# Guidance and signage robot

**Who needs it and why**
Museums, clinics, town halls and shopping centres buy from our catalogue. They want a self-driving indoor robot that leads visitors, shows notices on a portrait touch screen and carries small goods. It has a friendly animal face and two trays.

**Business**
- 200 a year
- Build cost under €6,000

**Performance**
- 1.0 m/s; 5 hours per charge at an average of 120 W
- 10 kg on each tray; each takes an A4 document box, 310 × 220 mm and 150 mm high
- Indoor floors with 5° ramps, 10 mm sills and 30 mm gaps

**Size and mass**
- Passes a 600 mm gap with 50 mm free on each side
- Turns on the spot inside a 700 mm circle
- At most 1,350 mm high, so that staff see over it
- At most 80 kg, for van lifts

**Safety**
- Stops short of people standing in its way
- Stops when touched near the floor on any side, at 30 N or less
- Emergency stop to ISO 13850
- Emergency stop and screen picture between 380 and 1,220 mm high, for wheelchair users
- Stays upright when pushed level at 1.1 m, from any side, with a fifth of its weight
- Stays put on a ramp with the power off; only staff can free it for pushing
- Face withstands a child's finger at 50 N

**Must fit**
- Our 21.5 inch display: 298 × 504 × 36 mm, 5 kg, VESA 100
- Our slide-in battery: 25.2 V, 23.7 Ah, 170 × 260 × 110 mm, 5 kg. Staff change it from outside with one hand tool.

**Design reasoning**

**1. Turn the brief into newtons and millimetres**

The robot is rated at 72 kg, or 92 kg with both trays full. On a 5° ramp that pulls 92 × 9.81 × sin 5° = 79 N. Rolling drag at 2 % adds 18 N, so the drive must give 97 N.

The 600 mm gap allows a width of 500. I take 489 wide and 588 deep, with rounded corners. The farthest point is 311 from the centre, so the turning circle is 622.

**2. Put the driven axle in the middle**

Two driven wheels with casters can turn on the spot. If the axle stood 189 further back, the front corners would sweep a 973 mm circle, which loses. So the wheels stand on the centre line, 410 apart, with four casters at 145 to each side and 189 fore and aft.

**3. Keep the tyres on the floor**

With rigid wheels, front casters on a 10 mm sill lift the axle by 5 mm and the drive is lost. Each wheel therefore trails on a sprung aluminium arm with about 12 mm of travel each way.

- The spring gives 114 N at 180 mm from the pivot; the wheel is at 114. That is 114 × 180 / 114 = 180 N, plus about 35 N of motor and arm: 215 N per tyre.
- The rate at the tyre is 4.4 × (180/114)² = 11 N/mm, so the sill costs 55 N per tyre.
- The pivot is 49 high, its boss 2 mm above the floor plate. Braking unloads the tyre by 49/114 = 0.43 of its pull. At friction 0.5 both tyres give 177 N; a pivot at axle height would give 158 N.
- A 4 × 30 spring-steel leaf joins the arms. They rise together freely, but one rising alone is resisted, which props the body sideways.

**4. Match the motors to the ramp**

| Need per wheel | Available |
|---|---|
| Climb: 97/2 × 0.0825 = 4.0 N m | 5 N m rated, 15 peak |
| 1.0 m/s on a 165 tyre | 695°/s |
| Hold: 79/2 × 0.0825 = 3.3 N m | 5 N m brake |

Bought hub motors contain motor, bearings, encoder and brake. A geared motor would add a reducer and a wheel bearing to the cost.

The tyre's middle lies 66 mm outside the arm's. At peak pull forward, which takes a friction of 0.62, the tyre presses with 215 + 0.43 × 182 = 293 N, and the outer acetal pivot bush bears about 1.1 kN, or 5 MPa on 12 × 18 mm. When the robot leans on one tyre, this roughly doubles.

**5. Widen the stance against tipping**

A push of a fifth of the weight at 1.1 m needs 0.2 × 1,100 = 220 mm from the centre of mass to the tipping edge. Ballast doesn't help, because the push grows with it. Sideways the tyres' shoulders stand at 220, but the sprung body leans and uses up part of that; a 500 mm width would add only 5.5. Forward, a caster swivelled inward touches at 169, and the mass lies about 21 ahead of the axle, which leaves 148. Casters 72 further out, at the same spacing across, would break the turning circle. I put the battery behind the axle against the screen's weight, which still leaves a shortfall. The support wheels must touch more than 220 from the mass on every side, trays empty or full, lean included; swivelling casters can't, as 250 − 61 to swing in − 20 of trail leaves 169 sideways. Whether omni wheels fit the 500 mm width and the 700 mm circle has to be worked out; sills may get harder.

**6. Feel a touch from any side**

One formed ring floats under the floor plate. At each end a square acetal post stands corner first between two plunger switches and two return plungers. Each can only be pushed along its own axis, whatever the direction of the touch.

- A switch opens after 0.5 mm, which is 0.5/cos 45° = 0.7 mm at the ring.
- Force: 2 × (8 + 3) × cos 45° = 16 N, plus about 6 N of drag.
- After 5 mm the ring's wall meets the floor plate's edge, so no screw takes the blow. The covers stand back 6.

Stopping from 0.1 m/s in the remaining 4.3 mm takes 1.2 m/s². Every 10 ms of delay uses up 1 mm more, so the delay must be measured and the 0.1 m/s lowered to suit. From 1 m/s the ring is far too short. The lidar slows the robot to 0.1 m/s before a touch ahead. Turning may swing the corners no faster, and the farthest is 311 from the centre, so the motion board limits it to 18° a second: 0.314 × 0.311 = 0.098 m/s. A half turn takes 10 s. Driving at 0.1 m/s and turning at once would bring a corner to 0.18 m/s, and stopping that in 4.3 mm takes 3.8 m/s². In reverse, or once slowed ahead, the robot therefore either drives straight or turns on the spot.

The driver's limit inputs stop only the wheel that runs toward the touch; in a turn the other would press on. The motion board reads the switches at both ends and stops both wheels at any touch. After a touch at one end the robot may only drive straight away from it. A touch at a side opens switches at both ends, so the robot stands until it is clear or staff free it with the key.

**7. See ahead**

A lidar scans 145 mm above the floor through a slot round the front, and a depth camera looks out below it. On the head, the lidar would miss feet and low furniture. Braking at 1.5 m/s² takes 0.33 m. Nothing looks back, so reverse is limited to 0.1 m/s.

**8. Build the frame from plates and stock profile**

A welded frame needs a fixture and machining afterwards. Laser-cut steel plates on turned posts need only tapping, countersinking and reaming in a jig, and suit 200 a year. Floor plate, caster decks and top deck are 6 mm; in the decks that is enough for M6 threads. The electronics shelf is 4 mm.

Above, two 40 × 40 aluminium profiles carry the display, head plate and upper tray. Parts on their slots stand on 6 mm pins, so they cannot slide down. Each tray arm bears 49 N of goods at 208 mm, or 10 N m: about 9 MPa at its screw holes.

**9. Form the skin from sheet**

An injection mould for a hood 920 mm high is too dear for 200 a year at this build cost. Hood, covers, bumper and trays are ABS, vacuum formed, then routed or drilled. That asks for draft, rounded roots and one open side. The lidar's slot is too deep to form in the cover, so its channel is a separate piece. The hood carries no equipment heavier than the face parts, and a foam gasket takes up its error at the display.

**10. Cut the power safely**

Two relays in series feed the motor driver, so one welded contact does not keep it live. The emergency stop opens the relays' supply and applies the brakes. A key switch lifts the brakes for pushing and also cuts the relays.

**Making**
- Plates and brackets: laser, bent where needed, tapped; powder coated or zinc plated.
- Wheel arms, pivot blocks and switch frames: milled aluminium.
- Posts, pins, bushes and eye lenses: turned.
- Light channel and crown block: printed in PA12, without tools.
- Three circuit boards: FR4.
- Bought: hub motors, casters, battery, display, computers, driver, sensors, switches.

**Cables**
- Motor leads loop ahead of the axles to take up the spring travel.
- The upper harness unplugs at the top deck. Sensors in the front cover and hood have spare loops, so these can be taken off.

**Assembly and service**
1. Fit posts, drives, springs and bumper to the floor plate.
2. Add caster decks, battery tray, service panel, shelf and top deck.
3. Dowel and bolt on the upper frame; add head plate and display.
4. Fit the rear liner, trays and hood.
5. Slide in the battery from behind and close its door with four M4 screws.
6. Slide on the covers and lock them from above. Each comes off alone with a hex key.

**Check**
- 200 a year: met by processes without injection moulds.
- Build cost: not costed; parts and labour must be priced before release. Formed shells, laser-cut plates, stock profile and hub motors serve it; each robot's second battery adds to it.
- 1.0 m/s: met by the motor's rating on the level and uphill; missed down a ramp, where the robot is held to 0.8 to stop in time. This stays open: stronger wheel springs must press each tyre down with at least 242 N instead of 215, for 199 N of grip.
- 5 hours: missed slightly. 597 Wh / 120 W = 4.98 h, with no reserve for ageing. The 120 W average is to be tested. I ask the buyer: can this battery hold more than 600 Wh in the same case, or may staff change it sooner?
- 10 kg per tray: met; the tray plate sees 98 × 300 / 8 / 160 = 23 MPa and the arms 9, and the steel yields above 140. A4 box: met, on a floor of about 381 × 244, with 200 free above the lower one between the upper tray's arms, so a box goes in from behind.
- 5° ramp: met, 4.0 of 5 N m. Full braking downhill lacks grip: 92 × 1.5 + 79 − 18 = 199 N against 177 N. The robot therefore slows to 0.8 m/s before it runs down, and brakes at 1.0 m/s² there, which takes 153 N and 0.32 m. At the ramp's foot the tyres drop 8 mm and lose 90 N each; braking there must be worked out with the new springs.
- 10 mm sill: forward to be tested; a loaded caster pair needs about 220 N. From rest the drive tyres need a friction of 0.54, above the 0.5 counted on, so they must be of a grippier rubber. Missed in loaded reverse, with 177 N of grip. The computer therefore takes sills forward only, until new support wheels and springs bring the push needed below the grip.
- 30 mm gap: met when crossed squarely; a caster drops 3.1 mm and a loaded pair needs about 100 N. Missed along the gap, where a caster 25 wide can fall in. The support wheels must be wider than 30.
- 600 mm gap: met, 55 each side. Turning circle: met, 622.
- Height: met, 1,225. Mass: met at the rated 72 kg; the first build is to be weighed.
- Stopping short of people: to be tested, ahead only. Missed behind: the rear cover needs range sensors, and tests must show how many.
- Touch at 30 N: about 22 N, to be tested, also in a turn.
- ISO 13850: to be tested.
- Reach: met; picture 437 to 913, stop button centred at 1,162.
- Push at 1.1 m: missed. It needs 155 N m; estimates are 93 forward, 124 backward and 131 sideways.
- Holding on a ramp: met, 121 N of brake against 79 N. Staff release: met by key while the main switch is on and the battery has charge; with a flat one, met by sliding in a charged one first, since the brakes need power to lift. Each robot is delivered with a second battery for this, which staff charge in the robot and keep ready.
- 50 N finger: to be tested.
- Display and battery fit, and battery change with one hex key: met; the display has its VESA 100 holes, and the straps leave the battery 171 × 110.5.

**Still open**

The model below lacks these changes.
- They hold up release: support wheels, wheel springs, tyres, rear sensors, and the control limits for turns, ramps and sills.
- The battery question does too, as the buyer hasn't answered yet.

design.py (build123d, millimetres) builds the pieces and their assembly, and ends with product, the parts list, where each made piece names the folder of its shop programs. Its other words: bodies: what moves as one, the first standing still; joins: how the copies of a body hold; joints: a tree, each at 0 in the pose drawn; stops: copies that meet at the end of a range; followers: pushed along until they touch; rolls: how it runs on the floor; springs: their two ends; cables: drawn only; order: each copy with the way it comes from, and how far; show: about six seconds of the product at work; along: threaded on before the wire is fixed; bends: pressed aside as the other moves; carries: the load of its use; yearly: how many are made in a year; spec: the ratings, loads, sizes and flows of such a product; drives: what moves each axis; tools: tool points with their payload. Part 1 of 3:

FILE: design.py
"""Guidance and signage robot: a two-wheeled base on four casters, a hood with a seal's face and a portrait screen, and two trays."""

import functools
import math

from build123d import *


# ---------------------------------------------------------------- outside
WIDTH, DEPTH, HEIGHT = 489, 588, 1225
CROWN, CORNER, SIDE_DRAFT = 660, 155, 3  # the plan: radii of the ends and corners; the sides taper from the seam
WALL, GLUE, PLAY, OVERRUN = 3, 0.15, 0.4, 12  # the shells' surfaces run on past their trimmed edges
BUMPER_Z, BUMPER_TOP, BUMPER_WALL, BUMPER_DRAFT, BUMPER_EDGE = 20, 45, 3.5, 3, 6
COVER_Z, COVER_INSET, COVER_LEAN, SEAM = 47, 6, 0.6, 1  # covers, hood and nose stand back further than the bumper's stroke
KNEE_Z, KNEE_R, SHOULDER_LEAN, COVER_TOP, BASE_TOP = 300, 8, 48, 313.5, 320
FRONT_TOP, TONGUE = 303, 20  # the front cover slides out under the hood; the rear one's shoulder runs on past the seam, up to the hood
CAMERA_Z, CAMERA_SIZE = 117, (99, 20, 23)
SLOT_Z, SLOT_R, SLOT_BACK, SLOT_DRAFT, SLOT_LIP, SLOT_ROOT, SLOT_SUNK = 150, 9, -180, 2.5, 6, 1.2, 8
SLOT_WINDOW = 200, 8.5, 12  # x and radius of its ends, half its height in the middle
LIGHT_Z, LIGHT_W, LIGHT_H, LIGHT_MIX, CHANNEL_T = 206, 442, 18, 12, 2
PORT_Z, PORT_D, PORT_THREAD = 262, 28, 22
SERVICE_X, SERVICE_Z, SERVICE_WINDOW, DOOR = 38, 258, (136, 34), (212, 120)
FAN_X, FAN_Z, VENT, VENT_PITCH, VENTS = -70, 266, (64, 4), 8, 7

HOOD_Z, HOOD_INSET = 304.5, 9
CHEEK_Z, CHEEK_FRONT, CHEEK_CROWN, CHEEK_CORNER = 910, 282, 400, 110  # the hood's fullest section, where the head begins
HEAD_CROWN, HEAD_CORNER = 260, 160  # toward the top the sections become those of a ball
POLE_Y, POLE_Z, FULL_X, FULL_Y = 125, 1231, 2.35, 2.3
RIM = [(-22, HOOD_Z), (-44, 360), (-57, 460), (-65, 650), (-59, 850), (-33, 980), (20, 1046), (106, 1090)]  # y, z of the hood's rear edge
VISOR_LEAN, VISOR_RUN, VISOR_R = 30, 160, 8  # from there the visor's edge runs straight to the crown
SCREEN_Y, SCREEN_Z, PICTURE, WINDOW, WINDOW_R = -233, 675, (268, 476), (286, 492), 7
RECESS_LAND, RECESS_SIDE, RECESS_BROW, RECESS_CHIN, RECESS_R, RECESS_LIP = 6, 35, 16, 43, 4, 14
EYE_X, EYE_Z, EYE_D = 87, 1050, 120
DISH_D, DISH_DEPTH, DISH_FLARE, DISH_ROOT, DISH_LIP = EYE_D + 3, 11, 55, 3, 6  # each eye lies in a flat dish, which flares enough to leave the tool
NOSE_Z, NOSE_D, LENS_D, SPOT_Z, SPOT_D = 983, 62, 30, 1047, 20
WHISKER_Z, WHISKER_W, WHISKERS = 953, 3, [(154, 194, 1002), (167, 193, 986), (179, 192, 969)]  # x of the foot; x, z of the tip
TRAY, TRAY_H, TRAY_R, TRAY_RIM, TRAY_DISH, TRAY_DRAFT = (425, 288), 28, 40, 12, 12, 4
TRAY_Y, TRAY_TOPS, TRAY_SCREWS = 96, (374, 590), (300, 210)

# ---------------------------------------------------------------- chassis
FLOOR_Z, FLOOR_T, DECK_Z, DECK_T, SHELF_Z, SHELF_T, TOP_T = 29, 6, 100, 6, 228, 4, 6  # a tapped plate is one screw diameter thick
FLOOR_TOP, DECK_TOP, SHELF_TOP, TOP_Z = FLOOR_Z + FLOOR_T, DECK_Z + DECK_T, SHELF_Z + SHELF_T, BASE_TOP - TOP_T
DECK_END, SHELF, SHELF_Y, TOP_INSET = 262, (336, 362), 21, 20
LONG_POST, SHORT_POSTS, SHELF_POST = (186, 108), [(197, 138), (70, 254)], (0, -88)
CASTER, CASTER_D, CASTER_TRAIL, CASTER_HOLES, CASTER_ROOM = (145, 189), 75, 20, 46, 122  # as far out as they can swivel inside the covers; nothing stands in that room from the floor to the deck
UPPER_BLOCK, BLOCK_W = (35, 60), 25  # the screw's inset, and its distance from the seam
LOWER_FORK, UPPER_FORK, FORK_T, FORK_JAW, FORK_MOUTH = (13, 88), (23.5, 30), 12, 8, (11, 10)  # from the pin to the cover's wall and to the seam; the mouth's width and length
COVER_POST, COVER_SPIGOT, COVER_COLLAR, COVER_PIN, ACCESS = (10, 12), (6, 5), (10, 18), (6, 14), 12  # across, long; a hole that passes a screw's head and its key
UPPER_BLOCK_Z, LOWER_FORK_Z, UPPER_FORK_Z = TOP_Z - COVER_POST[1], FLOOR_TOP + COVER_COLLAR[1] + FORK_T / 2, TOP_Z - COVER_COLLAR[1] - FORK_T / 2
LIDAR_Y, LIDAR_D, LIDAR_HOLES = -234, 50, 40
BRACKET_T, BRACKET_W, BRACKET_SCREW, CAMERA_Y, CAMERA_HOLES = 2, 112, (42, 246), -265, 45
PANEL_Y, PANEL_T, PANEL_W, PANEL_TOP, PANEL_SCREW = 268, 3, 224, 298, (100, 236)
PANEL_PIN, EAR_W, EAR_TOP, EAR_SLOT, EAR_RELIEF = (52, 248), 44, TOP_Z - COVER_COLLAR[1] - 2, 4, 4  # the service panel's ear lies just under its pin's collar
FAN, FAN_T, FAN_HOLES, SWITCH_X, RELEASE_X, SOCKET_X, SOCKET_HOLES, NECK_D = 60, 15, 50, -10, 32, 80, 32, 22
BATTERY, BATTERY_PLAY, STRAP_T, STRAP_W, STRAP_X, STRAP_Y = (170, 260, 110), 0.5, 2, 30, 102, (115, 194)
PAD_T, PAD_SQUEEZE, DOOR_T, DOOR_HOLES = 6, 2, 2, (198, 70)  # the pad is soft foam, about 6 kPa as squeezed
BATTERY_Z, BATTERY_FRONT = DECK_TOP + STRAP_T, PANEL_Y - PAD_T + PAD_SQUEEZE - BATTERY[1]  # it lies behind the axle, against the weight of the screen
DOOR_Z, MATE_X, MATE_Z, MATE, MATE_T, MATE_HOLES = BATTERY_Z + BATTERY[2] / 2, 45, 145, (36, 18), 4, 48
BUMPER_TRAVEL, BUMPER_FLOAT, PAD_Y, PAD = 5, 6.5, 203, (104, 108)  # the holes round its bushes and strikers leave more than its stroke
PAD_TOP = FLOOR_Z - 1  # the thickest floor plate, with its powder, still leaves it 0.4 to glide
BUMPER_SCREW, BUMPER_BUSH, STRIKER_Y, STRIKER, STRIKER_SCREW_X, STRIKER_TURN, PLUNGER_D = (36, 236), (12, 40, 4), 170, (25, 28), 9, 45, 6
SWITCH_PLATE, SWITCH_PLATE_T, SWITCH_WINDOW, SWITCH_WINDOW_R, SWITCH_SCREW_X, SWITCH_D, SWITCH_NUT = 60, 25, STRIKER[0] + 2 * BUMPER_FLOAT, 6, 35, 12, 6
DRIVER_AT, COMPUTER_AT, CASE_HOLES = (-76, 124), (-88, -92), (140, 60)
POWER_AT, POWER_BOARD, MOTION_AT, MOTION_BOARD, BOARD_T, BOARD_EDGE, STANDOFF = (88, 136), (152, 124), (88, -95), (90, 70), 1.6, 5, 12

# ---------------------------------------------------------------- drive wheel and suspension
TRACK, WHEEL_D, TYRE_W, RIM_D, CORE, BRAKE_D, BRAKE_W = 410, 165, 44, 140, (118, 26), 70, 20
AXLE_Z, AXLE_D, AXLE_FLATS, AXLE_END = WHEEL_D / 2, 17, 14, -90  # its end is measured from the tyre's middle
LEAD_D, LEAD_LOOP, DRIVER_PLUGS = 8, (62, -66, 190), (-30, 5)  # the far corner of each motor lead's loop; x of its plug on the driver
CARRIER_X, CARRIER_W, CARRIER_Z, CARRIER_TOP, CLAMP, CLAMP_T, CLAMP_HOLES = 139, 40, -6.5, 20, (36, 54), 10, 34  # the carrier's y and z are measured from the axle
PIVOT, PIVOT_BOSS, PIVOT_PIN, BUSH_D, BUSH_L, BUSH_FLANGE = (-114, -33.5), 12, (12, 70), 16, 18, (24, 2)
PIVOT_BLOCK, PIVOT_BASE, PIVOT_NOSE, PIVOT_SCREW_X, PIVOT_DOWEL_X, PIVOT_PLAY = (70, 50, 28), (20, 10), 13, 14, 27, 0.3  # its ears reach so far ahead of the pin; its base lies behind the boss
LEAF, LEAF_T, LEAF_Y, LEAF_TOP, LEAF_HOLES = (2 * CARRIER_X + CARRIER_W, 30), 4, -58, -31.5, 24
TAIL_TOP, TAIL_FOOT, TAIL_END, TAIL_SLOT, SPRING_POCKET = -6, -22.5, 87, (20, 14), (36, 2)
GUIDE_Y, GUIDE_D, GUIDE_NECK, NECK_L, TAPER_L, RING_T, SWING = 66, 22, 12, 66, 80, 5, 6  # so many degrees are 12 at the wheel
BUFFER, BUFFER_STUD, BUFFER_Y, BUFFER_GAP = (25, 30), (6, 10), 12, 3.5  # it cushions the upper part of the travel, and props the robot when it leans
BUFFER_TOP = AXLE_Z + CARRIER_TOP + BUFFER_GAP + BUFFER[1]
SPRING_D, SPRING_WIRE, SEAT_D, SEAT_L, FLANGE_T = 35, 4, 35, 11, 3
PIVOT_Z, SPRING_FOOT = AXLE_Z + PIVOT[1], AXLE_Z + TAIL_TOP - SPRING_POCKET[1]
SPRING_L = SHELF_Z - FLANGE_T - SPRING_FOOT

# ---------------------------------------------------------------- upper unit
FOOT, FOOT_Y, FOOT_T, FOOT_SCREWS, DOWEL_X, DOWEL_D, HARNESS_X, HARNESS_HOLES = (344, 118), -147, 6, (100, 90), 115, 8, 45, 36
FOOT_TOP, DOWEL_SEAT, DOWEL_HOLE = BASE_TOP + FOOT_T, DOWEL_D - 0.03, DOWEL_D + 0.2
UPRIGHT, UPRIGHT_X, UPRIGHT_Y, UPRIGHT_TOP, UPRIGHT_CORE, UPRIGHT_TAP = 40, 150, -112, 1045, 6.8, 24
UPRIGHT_FRONT, UPRIGHT_BACK, UPRIGHT_SIDE = UPRIGHT_Y - UPRIGHT / 2, UPRIGHT_Y + UPRIGHT / 2, UPRIGHT_X + UPRIGHT / 2
GUSSET, GUSSET_T, GUSSET_HOLE = 60, 5, 35
CROSS_Z, CROSS, CROSS_T, HOOD_SCREW_X, LINER_SCREW_X, HOOD_SLOT = (400, 630, 860), (448, 32), 6, 210, 100, 3
STOP_PIN, STOP_PIN_OUT = (6, 32), 5
DISPLAY, DISPLAY_T, GASKET_T, GASKET_SQUEEZE, VESA = (298, 504), 36, 6, 1.5, 100
DISPLAY_FRONT = SCREEN_Y + WALL + GASKET_T - GASKET_SQUEEZE
DISPLAY_BACK, HOLDER_T, HOLDER_H, HOLDER_SCREWS = DISPLAY_FRONT + DISPLAY_T, 3, 160, 120
HEAD_PLATE, HEAD_PLATE_Z, HEAD_T, HEAD_SCREWS = (410, 150), 965, 3, 124
SPEAKER_X, SPEAKER_Z, SPEAKER_HOLES, PLAYER_X, PLAYER_HOLES, AUDIO_X, AUDIO_BOARD = 158, 975, 76, -45, (100, 60), 62, (90, 90)
LINER_Y, LINER_Z, LINER_FOLD_Z, LINER_TOP_Z, LINER_TOP_Y, LINER_GAP = UPRIGHT_BACK + CROSS_T, BASE_TOP + 4, 990, 1120, 0, 1.2
CROWN_SCREW_Z, LINER_VENT_Z, STOP_Z, STOP_BOX, STOP_HOLES, STOP_HEAD, STOP_LEAD = 1204, 730, 1162, (64, 64, 48), 80, 40, (22, 1142)
TRAY_PLATE, TRAY_PLATE_T, ARM_T, ARM_H, ARM_TIP, ARM_FLANGE, ARM_NECK, ARM_SCREWS = (370, 240), 2, 3, 70, 20, 35, 13, (24, 60)
TRAY_SEATS = [top - TRAY_DISH - WALL - TRAY_PLATE_T for top in TRAY_TOPS]

PITCH = {3: 0.5, 4: 0.7, 5: 0.8, 6: 1, 8: 1.25}
CLEAR = {3: 3.4, 4: 4.5, 5: 5.5, 6: 6.6, 8: 9}
CLINCH_HOLE, INSERT_D, INSERT_L, INSERT_DEPTH, PILOT, PILOT_DEPTH = 4.2, 5, 8, 9.5, 2.7, 11
ON_BASE = (Align.CENTER, Align.CENTER, Align.MIN)
UNDER = (Align.CENTER, Align.CENTER, Align.MAX)
UP, DOWN, LEFT, RIGHT, FRONT, BACK = (0, 0, 1), (0, 0, -1), (-1, 0, 0), (1, 0, 0), (0, -1, 0), (0, 1, 0)
SIDES = (-1, 1)


def sin(degrees):
    return math.sin(math.radians(degrees))


def cos(degrees):
    return math.cos(math.radians(degrees))


def tan(degrees):
    return math.tan(math.radians(degrees))


def pair(x, y):
    return [(-x, y), (x, y)]


def four(x, y):
    return pair(x, -y) + pair(x, y)


def around(centre, size):
    return [(centre[0] + x, centre[1] + y) for x, y in four(size[0] / 2, size[1] / 2)]


def board_holes(size, centre=(0, 0)):
    return around(centre, [v - 2 * BOARD_EDGE for v in size])


def front_view(y):
    """A plane at this y on which x and z are drawn; its normal looks forward."""
    return Plane.XZ.offset(-y)


def holes(d, points):
    with Locations(*points):
        Circle(d / 2, mode=Mode.SUBTRACT)


def revolved(*profile):
    """A piece turned about z from its half section (radius, z)."""
    with BuildPart() as turned:
        with BuildSketch(Plane.XZ):
            Polygon(*profile, align=None)
        revolve(axis=Axis.Z)
    return turned.part


def ring(bore, outside, z0, z1, edge=0):
    a, b = bore / 2, outside / 2
    if edge:
        return revolved((a, z0 + edge), (a + edge, z0), (b - edge, z0), (b, z0 + edge), (b, z1 - edge), (b - edge, z1), (a + edge, z1), (a, z1 - edge))
    return revolved((a, z0), (b, z0), (b, z1), (a, z1))


def drilled(d, depth):
    """A blind hole from z = 0 to z = depth, with the drill's point."""
    return revolved((0, 0), (d / 2, 0), (d / 2, depth), (0, depth + math.copysign(d / 2 / tan(59), depth)))


def tapped(size, depth):
    """A blind tapped hole that enters at z = 0 and runs down: thread, run-out and drill point."""
    core, deep = round(size - PITCH[size], 1) / 2, depth + 3 * PITCH[size]
    return revolved((0, 0), (size / 2, 0), (size / 2, -depth), (core, -depth), (core, -deep), (0, -deep - core / tan(59)))


# ================================================================ the skin
def plan_sizes(inset):
    return WIDTH / 2 * cos(SIDE_DRAFT) - inset, DEPTH / 2 - inset, CROWN - inset, CORNER - inset


def corner_of(side, front, crown, corner):
    """The centre of the front right corner's arc, and the angle at which that arc leaves the crown."""
    angle = math.degrees(math.asin((side - corner + (crown - front) * sin(SIDE_DRAFT)) / (crown - corner))) - SIDE_DRAFT
    return (crown - corner) * sin(angle), crown - front - (crown - corner) * cos(angle), angle


def plan(inset, reach=None):
    """The base's outline, inset from the bumper's. With reach, only its front half, run on to that y."""
    side, front, crown, corner = plan_sizes(inset)
    x, y, angle = corner_of(side, front, crown, corner)
    end = reach or 0
    a, b = (x + corner * sin(angle), y - corner * cos(angle)), (x + corner * cos(SIDE_DRAFT), y - corner * sin(SIDE_DRAFT))
    c = (side / cos(SIDE_DRAFT) + end * tan(SIDE_DRAFT), end)
    with BuildSketch() as outline:
        with BuildLine():
            mirror([RadiusArc(a, b, -corner), Line(b, c)], Plane.YZ)
            ThreePointArc((-a[0], a[1]), (0, -front), a)
            if reach:
                Line(c, (-c[0], end))
            else:
                mirror(about=Plane.XZ)
        make_face()
    return outline.sketch


def skin_inset(z):
    return COVER_INSET + (z - COVER_Z) * tan(COVER_LEAN)


@functools.cache
def cover_body(depth, reach=0):
    """The solid under a cover's surface, or depth below it; it reaches so far past the seam."""
    knee = KNEE_Z + depth * (1 / cos(COVER_LEAN) - 1 / cos(SHOULDER_LEAN)) / (tan(SHOULDER_LEAN) - tan(COVER_LEAN))
    top = COVER_TOP + 30
    rows = [(z, skin_inset(z) + depth / cos(COVER_LEAN)) for z in (COVER_Z - 30, knee)]
    rows.append((top, rows[-1][1] + (top - knee) * tan(SHOULDER_LEAN)))
    sections = [Pos(0, 0, z) * plan(inset, reach + OVERRUN) for z, inset in rows]
    with BuildPart() as body:
        loft(sections, ruled=True)
        fillet([e for e in body.edges() if abs(e.center().Z - knee) < 0.01 and e.center().Y < 0], KNEE_R - depth)
    return body.part


def hood_section(side, front, crown, corner, count=16):
    """Points at even steps round one level section of the hood, from its left rear edge to its right."""
    x, y, angle = corner_of(side, front, crown, corner)
    last = 90 - SIDE_DRAFT
    first, second = math.radians(angle) * crown, math.radians(last - angle) * corner
    run, points = first + second + (POLE_Y - y + corner * cos(last)) / sin(last), []
    for s in (run * k / count for k in range(count + 1)):
        a, b, straight = math.degrees(s / crown), min(angle + math.degrees((s - first) / corner), last), max(s - first - second, 0)
        points.append((crown * sin(a), crown - front - crown * cos(a)) if s < first else (x + corner * sin(b) + straight * cos(last), y - corner * cos(b) + straight * sin(last)))
    return [(-x, y) for x, y in points[:0:-1]] + points


def hood_rows():
    """Level rows of points: the trunk grows rounder from the base's outline to the cheeks, and the head closes over them."""
    low = plan_sizes(HOOD_INSET)
    cheek, head = (low[0], CHEEK_FRONT, CHEEK_CROWN, CHEEK_CORNER), (low[0], CHEEK_FRONT, HEAD_CROWN, HEAD_CORNER)
    between = lambda first, second, t: hood_section(*(a + (b - a) * t for a, b in zip(first, second)))
    rows = [[Vector(x, y, HOOD_Z + (CHEEK_Z - HOOD_Z) * k / 14) for x, y in between(low, cheek, sin(90 * k / 14))] for k in range(-1, 14)]
    for angle in range(0, 85, 6):
        rise = sin(angle) / (sin(angle) ** FULL_X + cos(angle) ** FULL_X) ** (1 / FULL_X)
        across, along = ((1 - rise ** full) ** (1 / full) for full in (FULL_X, FULL_Y))
        rows.append([Vector(x * across, POLE_Y + (y - POLE_Y) * along, CHEEK_Z + (POLE_Z - CHEEK_Z) * rise) for x, y in between(cheek, head, sin(90 * rise) ** 2)])
    return rows


def skin_of(body):
    return max(body.faces(), key=lambda face: face.area)


@functools.cache
def hood_body(depth):
    """The solid under the hood's surface, or depth below it."""
    rows = hood_rows()
    if depth:
        skin = skin_of(hood_body(0))
        inner = [[p - skin.normal_at(p) * depth for p in row] for row in rows]
        for k in (0, -1):
            inner[k] = [Vector(p.X, p.Y, inner[k][len(inner[k]) // 2].Z) for p in inner[k]]
        rows = [[Vector(row[0].X, POLE_Y, row[0].Z), *row[1:-1], Vector(row[-1].X, POLE_Y, row[-1].Z)] for row in inner]
    arches = [Edge.make_spline(row, parameters=list(range(len(row)))) for row in rows]
    return Solid.make_loft([Wire([arch, Edge.make_line(arch @ 1, arch @ 0)]) for arch in arches])


def screen_recess(more):
    """The hollow that the screen lies in, grown by more."""
    with BuildPart() as recess:
        for depth in (-more, 80):
            side, brow, chin = (RECESS_LAND + depth * tan(a) + more / cos(a) for a in (RECESS_SIDE, RECESS_BROW, RECESS_CHIN))
            with BuildSketch(front_view(SCREEN_Y - depth)), Locations((0, SCREEN_Z + (brow - chin) / 2)):
                RectangleRounded(WINDOW[0] + 2 * side, WINDOW[1] + brow + chin, WINDOW_R + RECESS_LAND + more / cos(RECESS_SIDE) + depth * tan(RECESS_SIDE))
        loft(ruled=True)
        fillet(recess.faces().sort_by(Axis.Y)[-1].edges(), RECESS_R + 2 * more / WALL)
    return recess.part


def eye_dish(more):
    """The hollow that an eye lies in, grown by more; z = 0 touches the face."""
    r, floor = DISH_D / 2 + more * tan(45 - DISH_FLARE / 2), -DISH_DEPTH - more
    with BuildPart() as dish:
        with Locations((0, 0, floor)):
            Cone(r, r + (2 - floor) * tan(DISH_FLARE), 2 - floor, align=ON_BASE)
        fillet(dish.faces().sort_by(Axis.Z)[0].edges(), DISH_ROOT + more)
    return dish.part


@functools.cache
def hood_skin(depth):
    body, recess, dish, eyes = hood_body(depth), screen_recess(depth), eye_dish(depth), eye_seats()
    with BuildPart() as hood:
        add(body)
        add(recess, mode=Mode.SUBTRACT)
        fillet(skin_of(hood).inner_wires()[0].edges(), RECESS_LIP - depth)
        with Locations(*eyes):
            add(dish, mode=Mode.SUBTRACT)
        fillet([edge for rim in skin_of(hood).inner_wires().sort_by(Axis.Z)[1:] for edge in rim.edges()], DISH_LIP - depth)
    return hood.part


def hit(body, start, way):
    """Where a ray from inside leaves the body."""
    start = Vector(start)
    return max((point for point, _ in body.find_intersection_points(Axis(start, way))), key=lambda p: (p - start).dot(Vector(way)))


@functools.cache
def seat(x, z):
    """The plane that touches the face at this x and z."""
    point = hit(hood_body(0), (x, 0, z), FRONT)
    normal = skin_of(hood_body(0)).normal_at(point)
    return Plane(point, x_dir=Vector(UP).cross(normal), z_dir=normal)


def eye_seats():
    return [seat(s * EYE_X, EYE_Z) for s in SIDES]


def face_fittings():
    return [(seat(0, NOSE_Z), NOSE_D), (seat(0, SPOT_Z), SPOT_D)]


def whiskers(side):
    """The ends of one cheek's speaker slots, seen along the eye's axis."""
    eye = seat(side * EYE_X, EYE_Z)
    return [[eye.to_local_coords(seat(side * x, z).origin) for x, z in ((foot, WHISKER_Z), tip)] for foot, *tip in WHISKERS]


# The hood's rear edge is square to its side walls: the right one is drawn on this plane.
RIM_PLANE = Plane((WIDTH / 2 - HOOD_INSET - 4, 0, 0), x_dir=(-sin(SIDE_DRAFT), cos(SIDE_DRAFT), 0), z_dir=(cos(SIDE_DRAFT), sin(SIDE_DRAFT), 0))
CREST = RIM[-1][0] - VISOR_RUN * sin(VISOR_LEAN), RIM[-1][1] + VISOR_RUN * cos(VISOR_LEAN)


def hood_side():
    """What the hood is trimmed to, seen from the side. The visor's corner is at a child's eye height, so it is rounded."""
    with BuildSketch() as side:
        with BuildLine():
            Spline(*RIM)
            Polyline(RIM[-1], CREST, (-DEPTH, CREST[1]), (-DEPTH, HOOD_Z), RIM[0])
        make_face()
        fillet(side.vertices().sort_by(Axis.X)[-1], VISOR_R)
    return side.sketch


def hood_trim():
    side = RIM_PLANE * hood_side()
    with BuildPart() as room:
        extrude(side, amount=WIDTH, both=True)
        split(bisect_by=Plane.YZ)
        mirror(about=Plane.YZ)
    return room.part


def make_hood():
    outer, inner, trim, fittings = hood_skin(0), hood_skin(WALL), hood_trim(), face_fittings()
    slots = [(eye, whiskers(s)) for eye, s in zip(eye_seats(), SIDES)]
    with BuildPart(mode=Mode.PRIVATE) as openings:
        with BuildSketch(front_view(SCREEN_Y)), Locations((0, SCREEN_Z)):
            RectangleRounded(*WINDOW, WINDOW_R)
        extrude(amount=10, both=True)
        for plane, d in fittings:
            with Locations(plane):
                Cylinder(d / 2 + GLUE, 40)
        for plane, ends in slots:
            with BuildSketch(plane):
                for a, b in ends:
                    SlotCenterPoint(((a.X + b.X) / 2, (a.Y + b.Y) / 2), (a.X, a.Y), WHISKER_W)
            extrude(amount=-70)
    with BuildPart() as hood:
        add(outer)
        add(trim, mode=Mode.INTERSECT)
        add([inner, openings.part], mode=Mode.SUBTRACT)
    return hood.part


def slot_body(depth):
    """The room inside the lidar's slot, grown by depth; z = 0 is its middle."""
    r, mouth = SLOT_R + depth, -DEPTH / 2 - OVERRUN
    y, z = SLOT_BACK + depth - r + r * sin(SLOT_DRAFT), r * cos(SLOT_DRAFT)
    wide = z + (y - mouth) * tan(SLOT_DRAFT)
    with BuildPart() as room:
        with BuildSketch(Plane.YZ):
            with BuildLine():
                Polyline((y, z), (mouth, wide), (mouth, -wide), (y, -z))
                ThreePointArc((y, -z), (SLOT_BACK + depth, 0), (y, z))
            make_face()
        extrude(amount=WIDTH / 2, both=True)
    return room.part


SLOT_FLOOR = skin_inset(SLOT_Z) + SLOT_SUNK
SLOT_INSET = SLOT_FLOOR + WALL + GLUE  # the liner is bonded edge-on behind the lips
SLOT_TRIM = Plane((0, 0, 0), x_dir=RIGHT, z_dir=(0, sin(SLOT_DRAFT), cos(SLOT_DRAFT)))  # its edges are square to its roof


def front_body(depth):
    """The front cover's solid: the slot's mouth is formed in it as a groove with rounded lips."""
    body, slot, floor = cover_body(depth), slot_body(depth), SLOT_TRIM * plan(SLOT_FLOOR + depth, OVERRUN)
    with BuildPart() as groove:
        add(slot)
        extrude(floor, amount=60, both=True, mode=Mode.SUBTRACT)
        fillet([e for e in groove.edges(Select.LAST) if abs((e % 0.5).Z) < 0.99 and slot.shell().distance_to(e @ 0.5) < 0.01 and abs(e.center().X) < WIDTH / 2 - SLOT_FLOOR], SLOT_ROOT)
    with BuildPart() as grooved:
        add(body)
        with Locations((0, 0, SLOT_Z)):
            add(groove.part, mode=Mode.SUBTRACT)
        mouth = grooved.edges().filter_by_position(Axis.Z, SLOT_Z - 2 * SLOT_R, SLOT_Z + 2 * SLOT_R)
        fillet([e for e in mouth if e.center().Y < 0 and body.shell().distance_to(e @ 0.5) < 0.01], SLOT_LIP - depth)
    return grooved.part


def cover_openings(front):
    x, r, high = SLOT_WINDOW
    with BuildSketch() as openings:
        if front:
            with BuildLine():
                for s in SIDES:
                    ThreePointArc((-x, SLOT_Z + s * r), (0, SLOT_Z + s * high), (x, SLOT_Z + s * r))
                    ThreePointArc((s * x, SLOT_Z - r), (s * (x + r), SLOT_Z), (s * x, SLOT_Z + r))
            make_face()
            with Locations((0, CAMERA_Z)):
                RectangleRounded(CAMERA_SIZE[0] + 2, CAMERA_SIZE[2] + 2, 8)
            with Locations((0, LIGHT_Z)):
                SlotOverall(LIGHT_W, LIGHT_H)
            with Locations((0, PORT_Z)):
                Circle(PORT_THREAD / 2 + PLAY)
        else:
            with Locations((-SERVICE_X, SERVICE_Z)):
                RectangleRounded(*SERVICE_WINDOW, 10)
            with Locations((0, DOOR_Z)):
                RectangleRounded(DOOR[0] + 6, DOOR[1] + 6, 10)
            with Locations((-FAN_X, FAN_Z)), GridLocations(0, VENT_PITCH, 1, VENTS):
                SlotOverall(*VENT)
    return openings.sketch


def rear_body(depth):
    return cover_body(depth, TONGUE)


def cover(front):
    """Both covers are drawn facing forward; the rear one is turned round."""
    body, seam = front_body if front else rear_body, -SEAM / 2
    outer, inner, openings = body(0), body(WALL), Plane.XZ * cover_openings(front)
    top = [(seam, FRONT_TOP)] if front else [(seam, FRONT_TOP + SEAM), (TONGUE, FRONT_TOP + SEAM), (TONGUE, COVER_TOP)]
    with BuildPart() as shell:
        add(outer)
        with BuildSketch(Plane.YZ):
            Polygon((-DEPTH, COVER_Z), (seam, COVER_Z), *top, (-DEPTH, top[-1][1]), align=None)
        extrude(amount=WIDTH, both=True, mode=Mode.INTERSECT)
        add(inner, mode=Mode.SUBTRACT)
        extrude(openings, amount=DEPTH, dir=FRONT, mode=Mode.SUBTRACT)
    return shell.part


def make_front_cover():
    return cover(True)


def make_rear_cover():
    return cover(False)


def lidar_notch(less=0):
    with BuildSketch() as notch, Locations((0, LIDAR_Y + 50)):
        SlotCenterToCenter(100, LIDAR_D + 2 - 2 * less, rotation=90)
    return notch.sketch


def make_slot_liner():
    """The lidar's slot is too deep to form in the cover, so it is a channel of its own behind it."""
    outer, inner, edge, notch = slot_body(WALL), slot_body(0), SLOT_TRIM * plan(SLOT_INSET, OVERRUN), SLOT_TRIM * lidar_notch()
    with BuildPart() as liner:
        add(outer)
        add(inner, mode=Mode.SUBTRACT)
        extrude(edge, amount=60, both=True, mode=Mode.INTERSECT)
        extrude(notch, amount=60, both=True, mode=Mode.SUBTRACT)
    return liner.part


def light_band(depth, thickness, height, sweep):
    """A strip bent to the front cover's inside, depth behind it; it ends sweep degrees round each corner."""
    side, front, crown, corner = plan_sizes(skin_inset(LIGHT_Z + LIGHT_H / 2 + 3) + WALL + GLUE + depth)
    x, y, angle = corner_of(side, front, crown, corner)
    flat = 5
    with BuildPart() as band:
        with BuildSketch(Plane.XY.offset(LIGHT_Z)):
            with BuildLine():
                for t in (0, thickness):
                    middle = Line((0, t - front), (flat, t - front))
                    crest = JernArc(middle @ 1, (1, 0), crown - t - flat / tan(angle / 2), angle)
                    link = PolarLine(crest @ 1, flat, angle)
                    turn = JernArc(link @ 1, link % 1, corner - t, sweep - angle)
                    end = PolarLine(turn @ 1, flat, sweep)
                PolarLine(end @ 1, thickness, sweep - 90)
                Line((0, -front), (0, thickness - front))
            make_face()
            mirror(about=Plane.YZ)
        extrude(amount=height / 2, both=True)
    return band.part


def make_light_diffuser():
    return light_band(0, WALL, LIGHT_H + 6, 76)


def make_light_channel():
    """It holds the strip behind the diffuser, facing it, and keeps the light out of the base."""
    deep = LIGHT_MIX + 2
    outside, room = light_band(WALL, deep + CHANNEL_T, LIGHT_H + 6, 76), light_band(0, WALL + deep, LIGHT_H + 6 - 2 * CHANNEL_T, 75)
    with BuildPart() as channel:
        add(outside)
        add(room, mode=Mode.SUBTRACT)
        with Locations(Plane.XZ), Locations((0, LIGHT_Z)):
            Hole(2, DEPTH)
    return channel.part


def make_led_strip():
    return light_band(WALL + LIGHT_MIX, 2, 10, 72)


def bumper_body(depth):
    """The solid under the bumper's surface, or depth below it: a shallow pan with a pad raised at each end."""
    rows = [Pos(0, 0, z) * plan((BUMPER_TOP - z) * tan(BUMPER_DRAFT) + depth / cos(BUMPER_DRAFT)) for z in (BUMPER_Z + depth, BUMPER_TOP + OVERRUN)]
    top, fall = PAD_TOP - BUMPER_WALL + depth, 10
    with BuildPart() as pan:
        loft(rows, ruled=True)
        fillet(pan.faces().sort_by(Axis.Z)[0].edges(), BUMPER_EDGE - depth)
        with BuildSketch(Plane.XY.offset(top - fall)), Locations((0, -PAD_Y), (0, PAD_Y)):
            grown = fall + (depth - BUMPER_WALL) * tan(22.5)
            RectangleRounded(PAD[0] + 2 * grown, PAD[1] + 2 * grown, 8 + grown)
        extrude(amount=fall, taper=45, mode=Mode.SUBTRACT)
    return pan.part


STRIKERS, STRIKER_SCREWS = [(0, s * STRIKER_Y) for s in SIDES], four(STRIKER_SCREW_X, STRIKER_Y)


def bumper_openings():
    with BuildSketch() as openings:
        with Locations(*four(*CASTER)):
            Circle(CASTER_ROOM / 2 + 1)
        with Locations(*pair(TRACK / 2, 0)):
            RectangleRounded(TYRE_W + 2 * BUMPER_FLOAT, WHEEL_D - 11, 8)
        with Locations(*four(*BUMPER_SCREW), *STRIKER_SCREWS):
            Circle(2)
    return openings.sketch


def make_bumper():
    """The ring gives in every direction, until its wall meets the floor plate's edge. That stroke stops the robot from 0.1 m/s: the lidar slows it to this ahead, and it reverses no faster."""
    outer, inner, openings = bumper_body(0), bumper_body(BUMPER_WALL), bumper_openings()
    with BuildPart() as bumper:
        add(outer)
        split(bisect_by=Plane.XY.offset(BUMPER_TOP), keep=Keep.BOTTOM)
        add(inner, mode=Mode.SUBTRACT)
        extrude(openings, amount=BUMPER_TOP, mode=Mode.SUBTRACT)
    return bumper.part


def tray_body(depth):
    """The solid under a tray's surface, or depth below it; z = 0 is the rim's top."""
    length, width, slope = *TRAY, 35
    with BuildPart() as tray:
        with BuildSketch(Plane.XY.offset(-TRAY_H - OVERRUN)):
            grown = OVERRUN * tan(TRAY_DRAFT) - depth / cos(TRAY_DRAFT)
            RectangleRounded(length + 2 * grown, width + 2 * grown, TRAY_R + grown)
        extrude(amount=TRAY_H + OVERRUN - depth, taper=TRAY_DRAFT)
        with BuildSketch(Plane.XY.offset(-TRAY_DISH - depth)):
            inset = TRAY_RIM + TRAY_DISH * tan(slope) - depth * tan(45 - slope / 2)
            RectangleRounded(length - 2 * inset, width - 2 * inset, TRAY_R - inset)
        extrude(amount=TRAY_H, taper=-slope, mode=Mode.SUBTRACT)
        fillet(tray.faces().sort_by(Axis.Z)[-1].edges(), 5 - depth)
        fillet(tray.faces().filter_by(Plane.XY).sort_by(Axis.Z)[1].edges(), 3 + depth)
    return tray.part


def make_tray():
    outer, inner = tray_body(0), tray_body(WALL)
    with BuildPart() as tray:
        add(outer)
        split(bisect_by=Plane.XY.offset(-TRAY_H))
        add(inner, mode=Mode.SUBTRACT)
        with GridLocations(*TRAY_SCREWS, 2, 2):
            Hole(CLEAR[5] / 2, TRAY_H)
    return tray.part


def liner_body(depth):
    """What lies before the rear liner's front face, or before a face depth behind it. Under the visor it steps back."""
    lean = math.degrees(math.atan2(LINER_TOP_Y - LINER_Y, LINER_TOP_Z - LINER_FOLD_Z))
    drop, low, high = depth * tan(lean / 2), BASE_TOP - 40, HEIGHT + 40
    with BuildPart() as body:
        with BuildSketch(Plane.YZ) as side:
            Polygon((LINER_Y - 60, low), (LINER_Y + depth, low), (LINER_Y + depth, LINER_FOLD_Z - drop), (LINER_TOP_Y + depth, LINER_TOP_Z - drop), (LINER_TOP_Y + depth, high), (LINER_Y - 60, high), align=None)
            fillet(side.vertices().sort_by(Axis.Y)[2], 60 - depth)
            fillet(side.vertices().sort_by(Axis.Y)[-3], 30 + depth)
        extrude(amount=WIDTH / 2 + 20, both=True)
    return body.part


def liner_outline():
    """It follows the hood's inside with an even gap."""
    room, centre = hood_body(WALL), Vector(0, LINER_TOP_Y, LINER_TOP_Z)
    slab = liner_body(0)
    edge = [hit(room, hit(slab, (0, LINER_Y - 1, z), BACK), RIGHT) - Vector(LINER_GAP * (1 + (z > LINER_FOLD_Z) / 2), 0, 0) for z in (CHEEK_Z - 20, 935, 975, 1020, 1065, 1100)]
    edge += [hit(room, centre, way) - Vector(way) * LINER_GAP for way in ((cos(a), 0, sin(a)) for a in (3, 12, 24, 40, 62, 90))]
    points = [(p.X, p.Z) for p in edge]
    with BuildSketch() as outline:
        with BuildLine():
            arch = Spline(*points, *[(-x, z) for x, z in points[-2::-1]], tangents=((0, 1), (0, -1)))
            Polyline(arch @ 0, (points[0][0], LINER_Z), (-points[0][0], LINER_Z), arch @ 1)
        make_face()
    return outline.sketch


LINER_SCREWS, HOOD_BOLTS = ([(s * x, z) for z in CROSS_Z for s in SIDES] for x in (LINER_SCREW_X, HOOD_SCREW_X))
STOP_SCREWS = pair(STOP_HOLES / 2, STOP_Z)


def liner_openings():
    with BuildSketch() as openings:
        top, slit = TRAY_SEATS[1] + 1.5, ARM_T + 3
        with Locations((UPRIGHT_SIDE + ARM_T + 1.5, top)):
            Rectangle(slit, ARM_H + 3, align=Align.MAX)
            Rectangle(ARM_FLANGE + 3, slit, align=Align.MAX)
        corners = openings.vertices().sort_by_distance((UPRIGHT_SIDE - 1.5, top - slit, 0))
        fillet(corners, 2.5)
        mirror(about=Plane.YZ)
        with Locations((0, LINER_VENT_Z)), GridLocations(VENT[0] + 16, VENT_PITCH + 2, 2, VENTS):
            SlotOverall(*VENT)
        with Locations(*LINER_SCREWS, *HOOD_BOLTS[2:4], *STOP_SCREWS, STOP_LEAD):
            Circle(CLEAR[4] / 2)
        with Locations(*HOOD_BOLTS[:2], *HOOD_BOLTS[4:], (0, CROWN_SCREW_Z)):  # the middle screws set the hood's height
            SlotCenterToCenter(HOOD_SLOT, CLEAR[4], rotation=90)
    return openings.sketch


def make_rear_liner():
    outline, openings, back, front = Plane.XZ * liner_outline(), Plane.XZ * liner_openings(), liner_body(WALL), liner_body(0)
    with BuildPart() as liner:
        add(back)
        add(front, mode=Mode.SUBTRACT)
        extrude(outline, amount=DEPTH, both=True, mode=Mode.INTERSECT)
        extrude(openings, amount=DEPTH, both=True, mode=Mode.SUBTRACT)
    return liner.part


# ================================================================ the face
EYE_R, EYE_SUNK, NOSE_HIGH, NOSE_SEAT, SPOT_SEAT, LIP = 300, 1, 8, -6, -3.5, 4
NOSE_BACK, NOSE_SCREWS, MIC_D, MIC_L, SPOT_BACK = -13, 44, 9.7, 7, -10
EYE_EDGE, EYE_BACK = -EYE_SUNK - EYE_R + math.sqrt(EYE_R**2 - (EYE_D / 2) ** 2), GLUE - DISH_DEPTH


def make_eye():
    """A blue lens; its whole back is bonded to the floor of its dish, which takes a poke and keeps the head shut."""
    with BuildPart() as eye:
        with BuildSketch(Plane.XZ):
            with BuildLine():
                RadiusArc((0, -EYE_SUNK), (EYE_D / 2, EYE_EDGE), EYE_R)
                Polyline((EYE_D / 2, EYE_EDGE), (EYE_D / 2, EYE_BACK), (0, EYE_BACK), (0, -EYE_SUNK))
            make_face()
        revolve(axis=Axis.Z)
    return eye.part


def make_nose():
    """The camera's housing: a rounded button with the lens in its middle."""
    r, bore = NOSE_D / 2, LENS_D / 2 + 0.1
    pilot = drilled(PILOT, PILOT_DEPTH)
    with BuildPart() as nose:
        with BuildSketch(Plane.XZ):
            with BuildLine():
                RadiusArc((r - NOSE_HIGH - 1, NOSE_HIGH), (r, -1), NOSE_HIGH + 1)
                Polyline((r, -1), (r, NOSE_SEAT), (r + LIP, NOSE_SEAT), (r + LIP, NOSE_BACK), (bore, NOSE_BACK), (bore, NOSE_HIGH - 2), (bore + 2, NOSE_HIGH), (r - NOSE_HIGH - 1, NOSE_HIGH))
            make_face()
        revolve(axis=Axis.Z)
        with Locations((0, 0, NOSE_BACK)), Locations(*pair(NOSE_SCREWS / 2, 0)):
            add(pilot, mode=Mode.SUBTRACT)
    return nose.part


def make_microphone_port():
    r, bore, floor = SPOT_D / 2, MIC_D / 2 + 0.15, SPOT_BACK + MIC_L
    return revolved((1.5, 1), (r - 1, 1), (r, 0), (r, SPOT_SEAT), (r + LIP, SPOT_SEAT), (r + LIP, SPOT_BACK), (bore, SPOT_BACK), (bore, floor), (1.5, floor))


# ================================================================ forks, and blocks with brass inserts; a jig that copies the frame's holes holds them while they are bonded in a shell
def fork(reach):
    """It slides on to a pin as its cover is pushed home, and lies on the pin's collar. Either edge at reach from the pin is bonded to the cover."""
    r, (mouth, deep) = (COVER_PIN[0] + PLAY) / 2, FORK_MOUTH
    with BuildPart() as block:
        with BuildSketch() as outline:
            Polygon((-FORK_JAW, deep), (-FORK_JAW, -reach), (reach, -reach), (reach, deep), align=None)
            fillet(outline.vertices(), 2)
            Circle(r, mode=Mode.SUBTRACT)
            Polygon((-r, 0), (r, 0), (r, r), (mouth / 2, deep), (-mouth / 2, deep), (-r, r), align=None, mode=Mode.SUBTRACT)
        extrude(amount=FORK_T / 2, both=True)
    return block.part


def make_lower_block():
    return fork(LOWER_FORK[0])


def make_upper_fork():
    return fork(UPPER_FORK[0])


def make_upper_block():
    """It hangs on a post under the top deck, low enough to pass under the hood; x points to the cover."""
    wall, high = lambda z: (UPPER_BLOCK[0] - skin_inset(z) - WALL - GLUE, z - UPPER_BLOCK_Z), 24
    pocket = drilled(INSERT_D, -INSERT_DEPTH)
    with BuildPart() as block:
        with BuildSketch(Plane.XZ):
            Polygon((-6, 0), (-6, -14), (8, -high), wall(UPPER_BLOCK_Z - high), wall(KNEE_Z - 4), (16, 0), align=None)
        extrude(amount=BLOCK_W / 2, both=True)
        add(pocket, mode=Mode.SUBTRACT)
    return block.part


def make_hood_block():
    """It lies before the end of a cross member; x points to the hood."""
    wall = lambda z: ((plan_sizes(HOOD_INSET + WALL + GLUE)[0]) / cos(SIDE_DRAFT) + (UPRIGHT_BACK + z) * tan(SIDE_DRAFT) - HOOD_SCREW_X, z)
    pocket = drilled(INSERT_D, -INSERT_DEPTH)
    with BuildPart() as block:
        with BuildSketch(Plane.XZ):
            Polygon((-8, 0), (-8, -14), (8, -28), wall(-28), wall(0), align=None)
        extrude(amount=BLOCK_W / 2, both=True)
        add(pocket, mode=Mode.SUBTRACT)
    return block.part


def make_crown_block():
    """It holds the top of the rear liner, and backs it where the stop button is struck."""
    room, foot = Pos(0, 0, -GLUE) * hood_body(WALL), STOP_Z - STOP_BOX[1] / 2
    with BuildPart() as block:
        with BuildSketch(Plane.YZ), Locations((LINER_TOP_Y, foot)):
            Polygon((0, 0), (0, HEIGHT - foot), (-70, HEIGHT - foot), (-70, 56), (-10, 0), align=None)
            with Locations((-26, 50)):
                Circle(15, mode=Mode.SUBTRACT)
        extrude(amount=BLOCK_W / 2, both=True)
        add(room, mode=Mode.INTERSECT)
        with BuildSketch(front_view(LINER_TOP_Y)), Locations((0, CROWN_SCREW_Z)):
            Circle(INSERT_D / 2)
        extrude(amount=INSERT_DEPTH, mode=Mode.SUBTRACT)
    return block.part


# ================================================================ the base frame
def cover_places(inset, along, z, aside=0):
    """At the left, in the middle and at the right of the front cover, then of the rear one."""
    side, front, *_ = plan_sizes(inset)
    places = [Rot(0, 0, SIDE_DRAFT) * Pos(-side, -along, z), Pos(aside, -front, z), Rot(0, 0, -SIDE_DRAFT) * Pos(side, -along, z)]
    return places + [Rot(0, 0, 180) * place for place in places]


def fork_places(reach, along, z):
    """Every mouth faces the seam, so the left fork is turned over."""
    places = cover_places(skin_inset(z + FORK_T / 2) + WALL + GLUE + reach, along, z, (FORK_JAW - reach) / 2)
    return [place * Rot(0, turn, 0) for place, turn in zip(places, 2 * (180, 0, 0))]


# Each cover slides on to pins and is locked from above: the front one by a screw at each side, between liner and tray, and the rear one by a screw behind the tray.
LOWER_FORKS, UPPER_FORKS = fork_places(*LOWER_FORK, LOWER_FORK_Z), fork_places(*UPPER_FORK, UPPER_FORK_Z)[1::2]
UPPER_BLOCKS = [place * Rot(0, 0, turn) for place, turn in zip(cover_places(*UPPER_BLOCK, UPPER_BLOCK_Z), 2 * (180, -90, 0))][::2]
LOWER_PINS, UPPER_PINS, COVER_SCREWS = ([tuple(place.position)[:2] for place in places] for places in (LOWER_FORKS, UPPER_FORKS, UPPER_BLOCKS))
SHORT_POST_PLACES = [p for post in SHORT_POSTS for p in four(*post)]
GUIDES, PIVOTS, BUFFERS = (pair(CARRIER_X, y) for y in (GUIDE_Y, PIVOT[0], BUFFER_Y))
PIVOT_BASE_Y = PIVOT_BLOCK[1] - PIVOT_NOSE - PIVOT_BASE[0] / 2
PIVOT_SCREWS, PIVOT_DOWELS = ([(x + s * apart, y + PIVOT_BASE_Y) for x, y in PIVOTS for s in SIDES] for apart in (PIVOT_SCREW_X, PIVOT_DOWEL_X))
LEAF_SCREWS = [(s * CARRIER_X + k * LEAF_HOLES / 2, LEAF_Y) for s in SIDES for k in SIDES]
CLAMP_SCREWS = [(s * CARRIER_X, k * CLAMP_HOLES / 2) for s in SIDES for k in SIDES]
SWITCH_PLATE_SCREWS, STRAP_SCREWS = four(SWITCH_SCREW_X, STRIKER_Y), [p for y in STRAP_Y for p in pair(STRAP_X, y)]
TRAY_BOLTS = around((0, TRAY_Y), TRAY_SCREWS)
FOOT_BOLTS = [(x * FOOT_SCREWS[0], FOOT_Y + s * FOOT_SCREWS[1] / 2) for s in SIDES for x in (-1, 0, 1)]
HARNESS_SCREWS = [(HARNESS_X + s * HARNESS_HOLES / 2, FOOT_Y) for s in SIDES]


FLOOR_INSET = (BUMPER_TOP - FLOOR_Z) * tan(BUMPER_DRAFT) + BUMPER_WALL / cos(BUMPER_DRAFT) + BUMPER_TRAVEL


def make_floor_plate():
    outline = plan(FLOOR_INSET)
    with BuildPart() as plate:
        with BuildSketch():
            add(outline)
            with Locations(*pair(TRACK / 2 - TYRE_W / 2 + 45, 0)):
                RectangleRounded(100, WHEEL_D - 3, 10, mode=Mode.SUBTRACT)
                RectangleRounded(100 + 2 * BRAKE_W, BRAKE_D - 10, 10, mode=Mode.SUBTRACT)
            holes(CASTER_ROOM, four(*CASTER))
            with Locations(*[Pos(x, y) * Rot(0, 0, math.degrees(math.atan2(y * abs(x), x * abs(y)))) for x, y in four(*CASTER)]):  # open to the corners
                Rectangle(CASTER_ROOM, CASTER_ROOM - 32, align=(Align.MIN, Align.CENTER), mode=Mode.SUBTRACT)
            with Locations(*STRIKERS):
                RectangleRounded(SWITCH_WINDOW, SWITCH_WINDOW, SWITCH_WINDOW_R, rotation=STRIKER_TURN, mode=Mode.SUBTRACT)
            holes(BUMPER_BUSH[0] + 2 * BUMPER_FLOAT, four(*BUMPER_SCREW))
            holes(CLEAR[6], [*four(*LONG_POST), *SHORT_POST_PLACES, SHELF_POST, *GUIDES, *PIVOT_SCREWS])
            holes(COVER_SPIGOT[0], LOWER_PINS)
            holes(DOWEL_SEAT, PIVOT_DOWELS)
            holes(ACCESS, CLAMP_SCREWS + LEAF_SCREWS)
            holes(4, SWITCH_PLATE_SCREWS)
        extrude(amount=FLOOR_T)
    return plate.part


SUNK = 2.24  # head of ISO 10642, in diameters
DECK_SCREWS = [(s * x, -y) for x, y in SHORT_POSTS for s in SIDES]

def make_caster_deck():
    """Drawn as the front one, which carries the lidar. The rear one is turned round and carries the battery, so the screws are sunk."""
    half = [(112, -100), (140, -124), (212, -124), (212, -160), (182, -222), (118, -DECK_END)]
    with BuildPart() as deck:
        with BuildSketch() as outline:
            Polygon(*[(-x, y) for x, y in half], *half[::-1], align=None)
            fillet(outline.vertices(), 10)
            with Locations((0, -162)):
                RectangleRounded(130, 72, 12, mode=Mode.SUBTRACT)
            holes(6, [p for centre in pair(CASTER[0], -CASTER[1]) for p in around(centre, (CASTER_HOLES, CASTER_HOLES))])
            holes(5, [(x, -y) for x, y in STRAP_SCREWS + pair(*PANEL_SCREW)])
            holes(4, pair(BRACKET_SCREW[0], -BRACKET_SCREW[1]))
            holes(CLEAR[3], pair(LIDAR_HOLES / 2, LIDAR_Y))
        extrude(amount=DECK_T)
        with Locations((0, 0, DECK_T)), Locations(*DECK_SCREWS):
            CounterSinkHole(CLEAR[6] / 2, 6 * SUNK / 2, counter_sink_angle=90)
    return deck.part


def make_shelf():
    """Cables rise through its slot, and air through the windows under driver and computer."""
    with BuildPart() as shelf:
        with BuildSketch():
            with Locations((0, SHELF_Y)):
                RectangleRounded(*SHELF, 8)
            RectangleRounded(232, 56, 16, mode=Mode.SUBTRACT)
            with Locations(DRIVER_AT, COMPUTER_AT):
                RectangleRounded(100, 64, 12, mode=Mode.SUBTRACT)
            holes(CLEAR[6], [*GUIDES, *BUFFERS, SHELF_POST])
            holes(4, around(DRIVER_AT, CASE_HOLES) + around(COMPUTER_AT, CASE_HOLES))
            holes(CLINCH_HOLE, board_holes(POWER_BOARD, POWER_AT) + board_holes(MOTION_BOARD, MOTION_AT))
        extrude(amount=SHELF_T)
    return shelf.part


def make_top_deck():
    """It reaches out over the covers' edge, so that what is spilt runs off outside them."""
    outline = plan(TOP_INSET)
    with BuildPart() as deck:
        with BuildSketch():
            add(outline)
            holes(CLEAR[6], four(*LONG_POST))
            holes(COVER_SPIGOT[0], [*COVER_SCREWS, *UPPER_PINS, PANEL_PIN])
            holes(5, TRAY_BOLTS)
            holes(6, FOOT_BOLTS)
            holes(10, GUSSET_SCREWS)
            holes(DOWEL_SEAT, pair(DOWEL_X, FOOT_Y))
            holes(16, pair(UPRIGHT_X, UPRIGHT_Y))
            holes(24.5, [(HARNESS_X, FOOT_Y)])
            holes(3, HARNESS_SCREWS)
        extrude(amount=TOP_T)
    return deck.part


POST_THREAD = 15
POSTS = {"long": (20, TOP_Z - FLOOR_TOP, 6), "short": (16, DECK_Z - FLOOR_TOP, 6), "shelf": (20, SHELF_Z - FLOOR_TOP, 6), "buffer": (20, SHELF_Z - BUFFER_TOP, BUFFER_STUD[0])}  # across, long, thread


def post(kind):
    d, length, thread = POSTS[kind]
    socket = tapped(thread, POST_THREAD)
    with BuildPart() as rod:
        Cylinder(d / 2, length, align=ON_BASE)
        chamfer(rod.edges().filter_by(GeomType.CIRCLE), 0.5)
        add([Pos(0, 0, length) * socket, Rot(180, 0, 0) * socket], mode=Mode.SUBTRACT)
    return rod.part


def make_long_post():
    return post("long")


def make_short_post():
    return post("short")


def make_shelf_post():
    return post("shelf")


def make_buffer_post():
    return post("buffer")


COVER_POST_BORE, COVER_POST_FOOT = 4.3, COVER_SPIGOT[0] / 2 + 0.03
COVER_POST_OUTSIDE = [(COVER_POST_FOOT - 0.3, -COVER_SPIGOT[1]), (COVER_POST_FOOT, 0.5 - COVER_SPIGOT[1]), (COVER_POST_FOOT, 0), (COVER_POST[0] / 2, 0)]


def make_cover_post():
    return revolved((COVER_POST_BORE / 2, COVER_POST[1]), (COVER_POST_BORE / 2, -COVER_SPIGOT[1]), *COVER_POST_OUTSIDE, (COVER_POST[0] / 2, COVER_POST[1]))


COVER_PIN_TIP = COVER_COLLAR[1] + COVER_PIN[1]
COVER_PIN_OUTSIDE = [(COVER_COLLAR[0] / 2, COVER_COLLAR[1]), (COVER_PIN[0] / 2, COVER_COLLAR[1]), (COVER_PIN[0] / 2, COVER_PIN_TIP - 1), (COVER_PIN[0] / 2 - 1, COVER_PIN_TIP)]


def make_cover_pin():
    return revolved((0, COVER_PIN_TIP), (0, -COVER_SPIGOT[1]), *COVER_POST_OUTSIDE, *COVER_PIN_OUTSIDE)


TRAY_SPACER = 16, TRAY_SEATS[0] - BASE_TOP


def make_tray_spacer():
    return ring(CLEAR[5], TRAY_SPACER[0], 0, TRAY_SPACER[1])


def bent(t, *points):
    """The section of a bent sheet: points run along one face, the metal lies to their left, and bends have the inside radius t."""
    points = [Vector(p) for p in points]
    ways = [(b - a).normalized() for a, b in zip(points, points[1:])]
    lefts = [Vector(-w.Y, w.X) * t for w in ways]
    other = [p + shift for p, shift in zip(points, [lefts[0], *(a + b for a, b in zip(lefts, lefts[1:])), lefts[-1]])]
    with BuildSketch() as section:
        with BuildLine():
            Polyline(*points, *other[::-1], close=True)
        make_face()
        for k in range(1, len(points) - 1):
            inner, outer = (other[k], points[k])[:: 1 if ways[k - 1].cross(ways[k]).Z > 0 else -1]
            fillet(section.vertices().sort_by_distance(outer)[0], 2 * t)
            fillet(section.vertices().sort_by_distance(inner)[0], t)
    return section.sketch


MATE_Y, MATE_SCREWS = BATTERY_FRONT - 2 * STRAP_T, [(MATE_X + s * MATE_HOLES / 2, MATE_Z) for s in SIDES]
DOOR_SCREWS = around((0, DOOR_Z), DOOR_HOLES)


def make_battery_tray():
    """The battery slides along it from behind, on to the socket in its lip; the straps' screws go through its ears."""
    section = Plane.YZ * bent(STRAP_T, (MATE_Y, MATE_Z + MATE[1]), (MATE_Y, DECK_TOP), (DECK_END, DECK_TOP))
    with BuildPart() as tray:
        extrude(section, amount=BATTERY[0] / 2, both=True)
        with BuildSketch(Plane.XY.offset(DECK_TOP)):
            with Locations(*[(0, y) for y in STRAP_Y]):
                RectangleRounded(2 * STRAP_X + 20, STRAP_W, 3)
            holes(CLEAR[5], STRAP_SCREWS)
        extrude(amount=STRAP_T)
        with BuildSketch(front_view(MATE_Y)):
            with Locations((MATE_X, MATE_Z)):
                RectangleRounded(MATE[0] + 1, MATE[1] + 1, 1)
            with Locations(*MATE_SCREWS):
                Circle(1.5)
        extrude(amount=-STRAP_T, mode=Mode.SUBTRACT)
    return tray.part


def make_battery_pad():
    """It is stuck on the door, and keeps the battery on its socket."""
    with BuildPart() as pad:
        with BuildSketch():
            RectangleRounded(BATTERY[0] - 14, BATTERY[2] - 14, 8)
        extrude(amount=PAD_T)
    return pad.part


def make_battery_strap():
    x, foot, high = BATTERY[0] / 2 + BATTERY_PLAY, STRAP_X + 10, BATTERY[2] + BATTERY_PLAY
    section = Plane.XZ * bent(STRAP_T, (-foot, 0), (-x, 0), (-x, high), (x, high), (x, 0), (foot, 0))
    with BuildPart() as strap:
        extrude(section, amount=STRAP_W / 2, both=True)
        with Locations(*pair(STRAP_X, 0)):
            Hole(CLEAR[5] / 2, STRAP_T)
    return strap.part


def make_battery_door():
    with BuildPart() as door:
        with BuildSketch():
            RectangleRounded(*DOOR, 7)
            holes(CLEAR[4], around((0, 0), DOOR_HOLES))
        extrude(amount=DOOR_T)
    return door.part


def make_camera_bracket():
    section = Plane.YZ * bent(BRACKET_T, (CAMERA_Y, CAMERA_Z + 10), (CAMERA_Y, DECK_TOP), (10 - BRACKET_SCREW[1], DECK_TOP))
    with BuildPart() as bracket:
        extrude(section, amount=BRACKET_W / 2, both=True)
        with Locations((0, LIDAR_Y, DECK_TOP)):
            Box(LIDAR_D + 6, 100, 12, mode=Mode.SUBTRACT)
        with Locations((0, 0, DECK_TOP)), Locations(*pair(BRACKET_SCREW[0], -BRACKET_SCREW[1])):
            Hole(CLEAR[4] / 2, BRACKET_T)
        with Locations(front_view(CAMERA_Y)), Locations(*pair(CAMERA_HOLES / 2, CAMERA_Z)):
            Hole(CLEAR[3] / 2, BRACKET_T)
    return bracket.part


FAN_SCREWS = around((FAN_X, FAN_Z), (FAN_HOLES, FAN_HOLES))
SOCKET_SCREWS = [(SOCKET_X + s * SOCKET_HOLES / 2, SERVICE_Z) for s in SIDES]
SWITCHES = [(SWITCH_X, SERVICE_Z), (RELEASE_X, SERVICE_Z)]
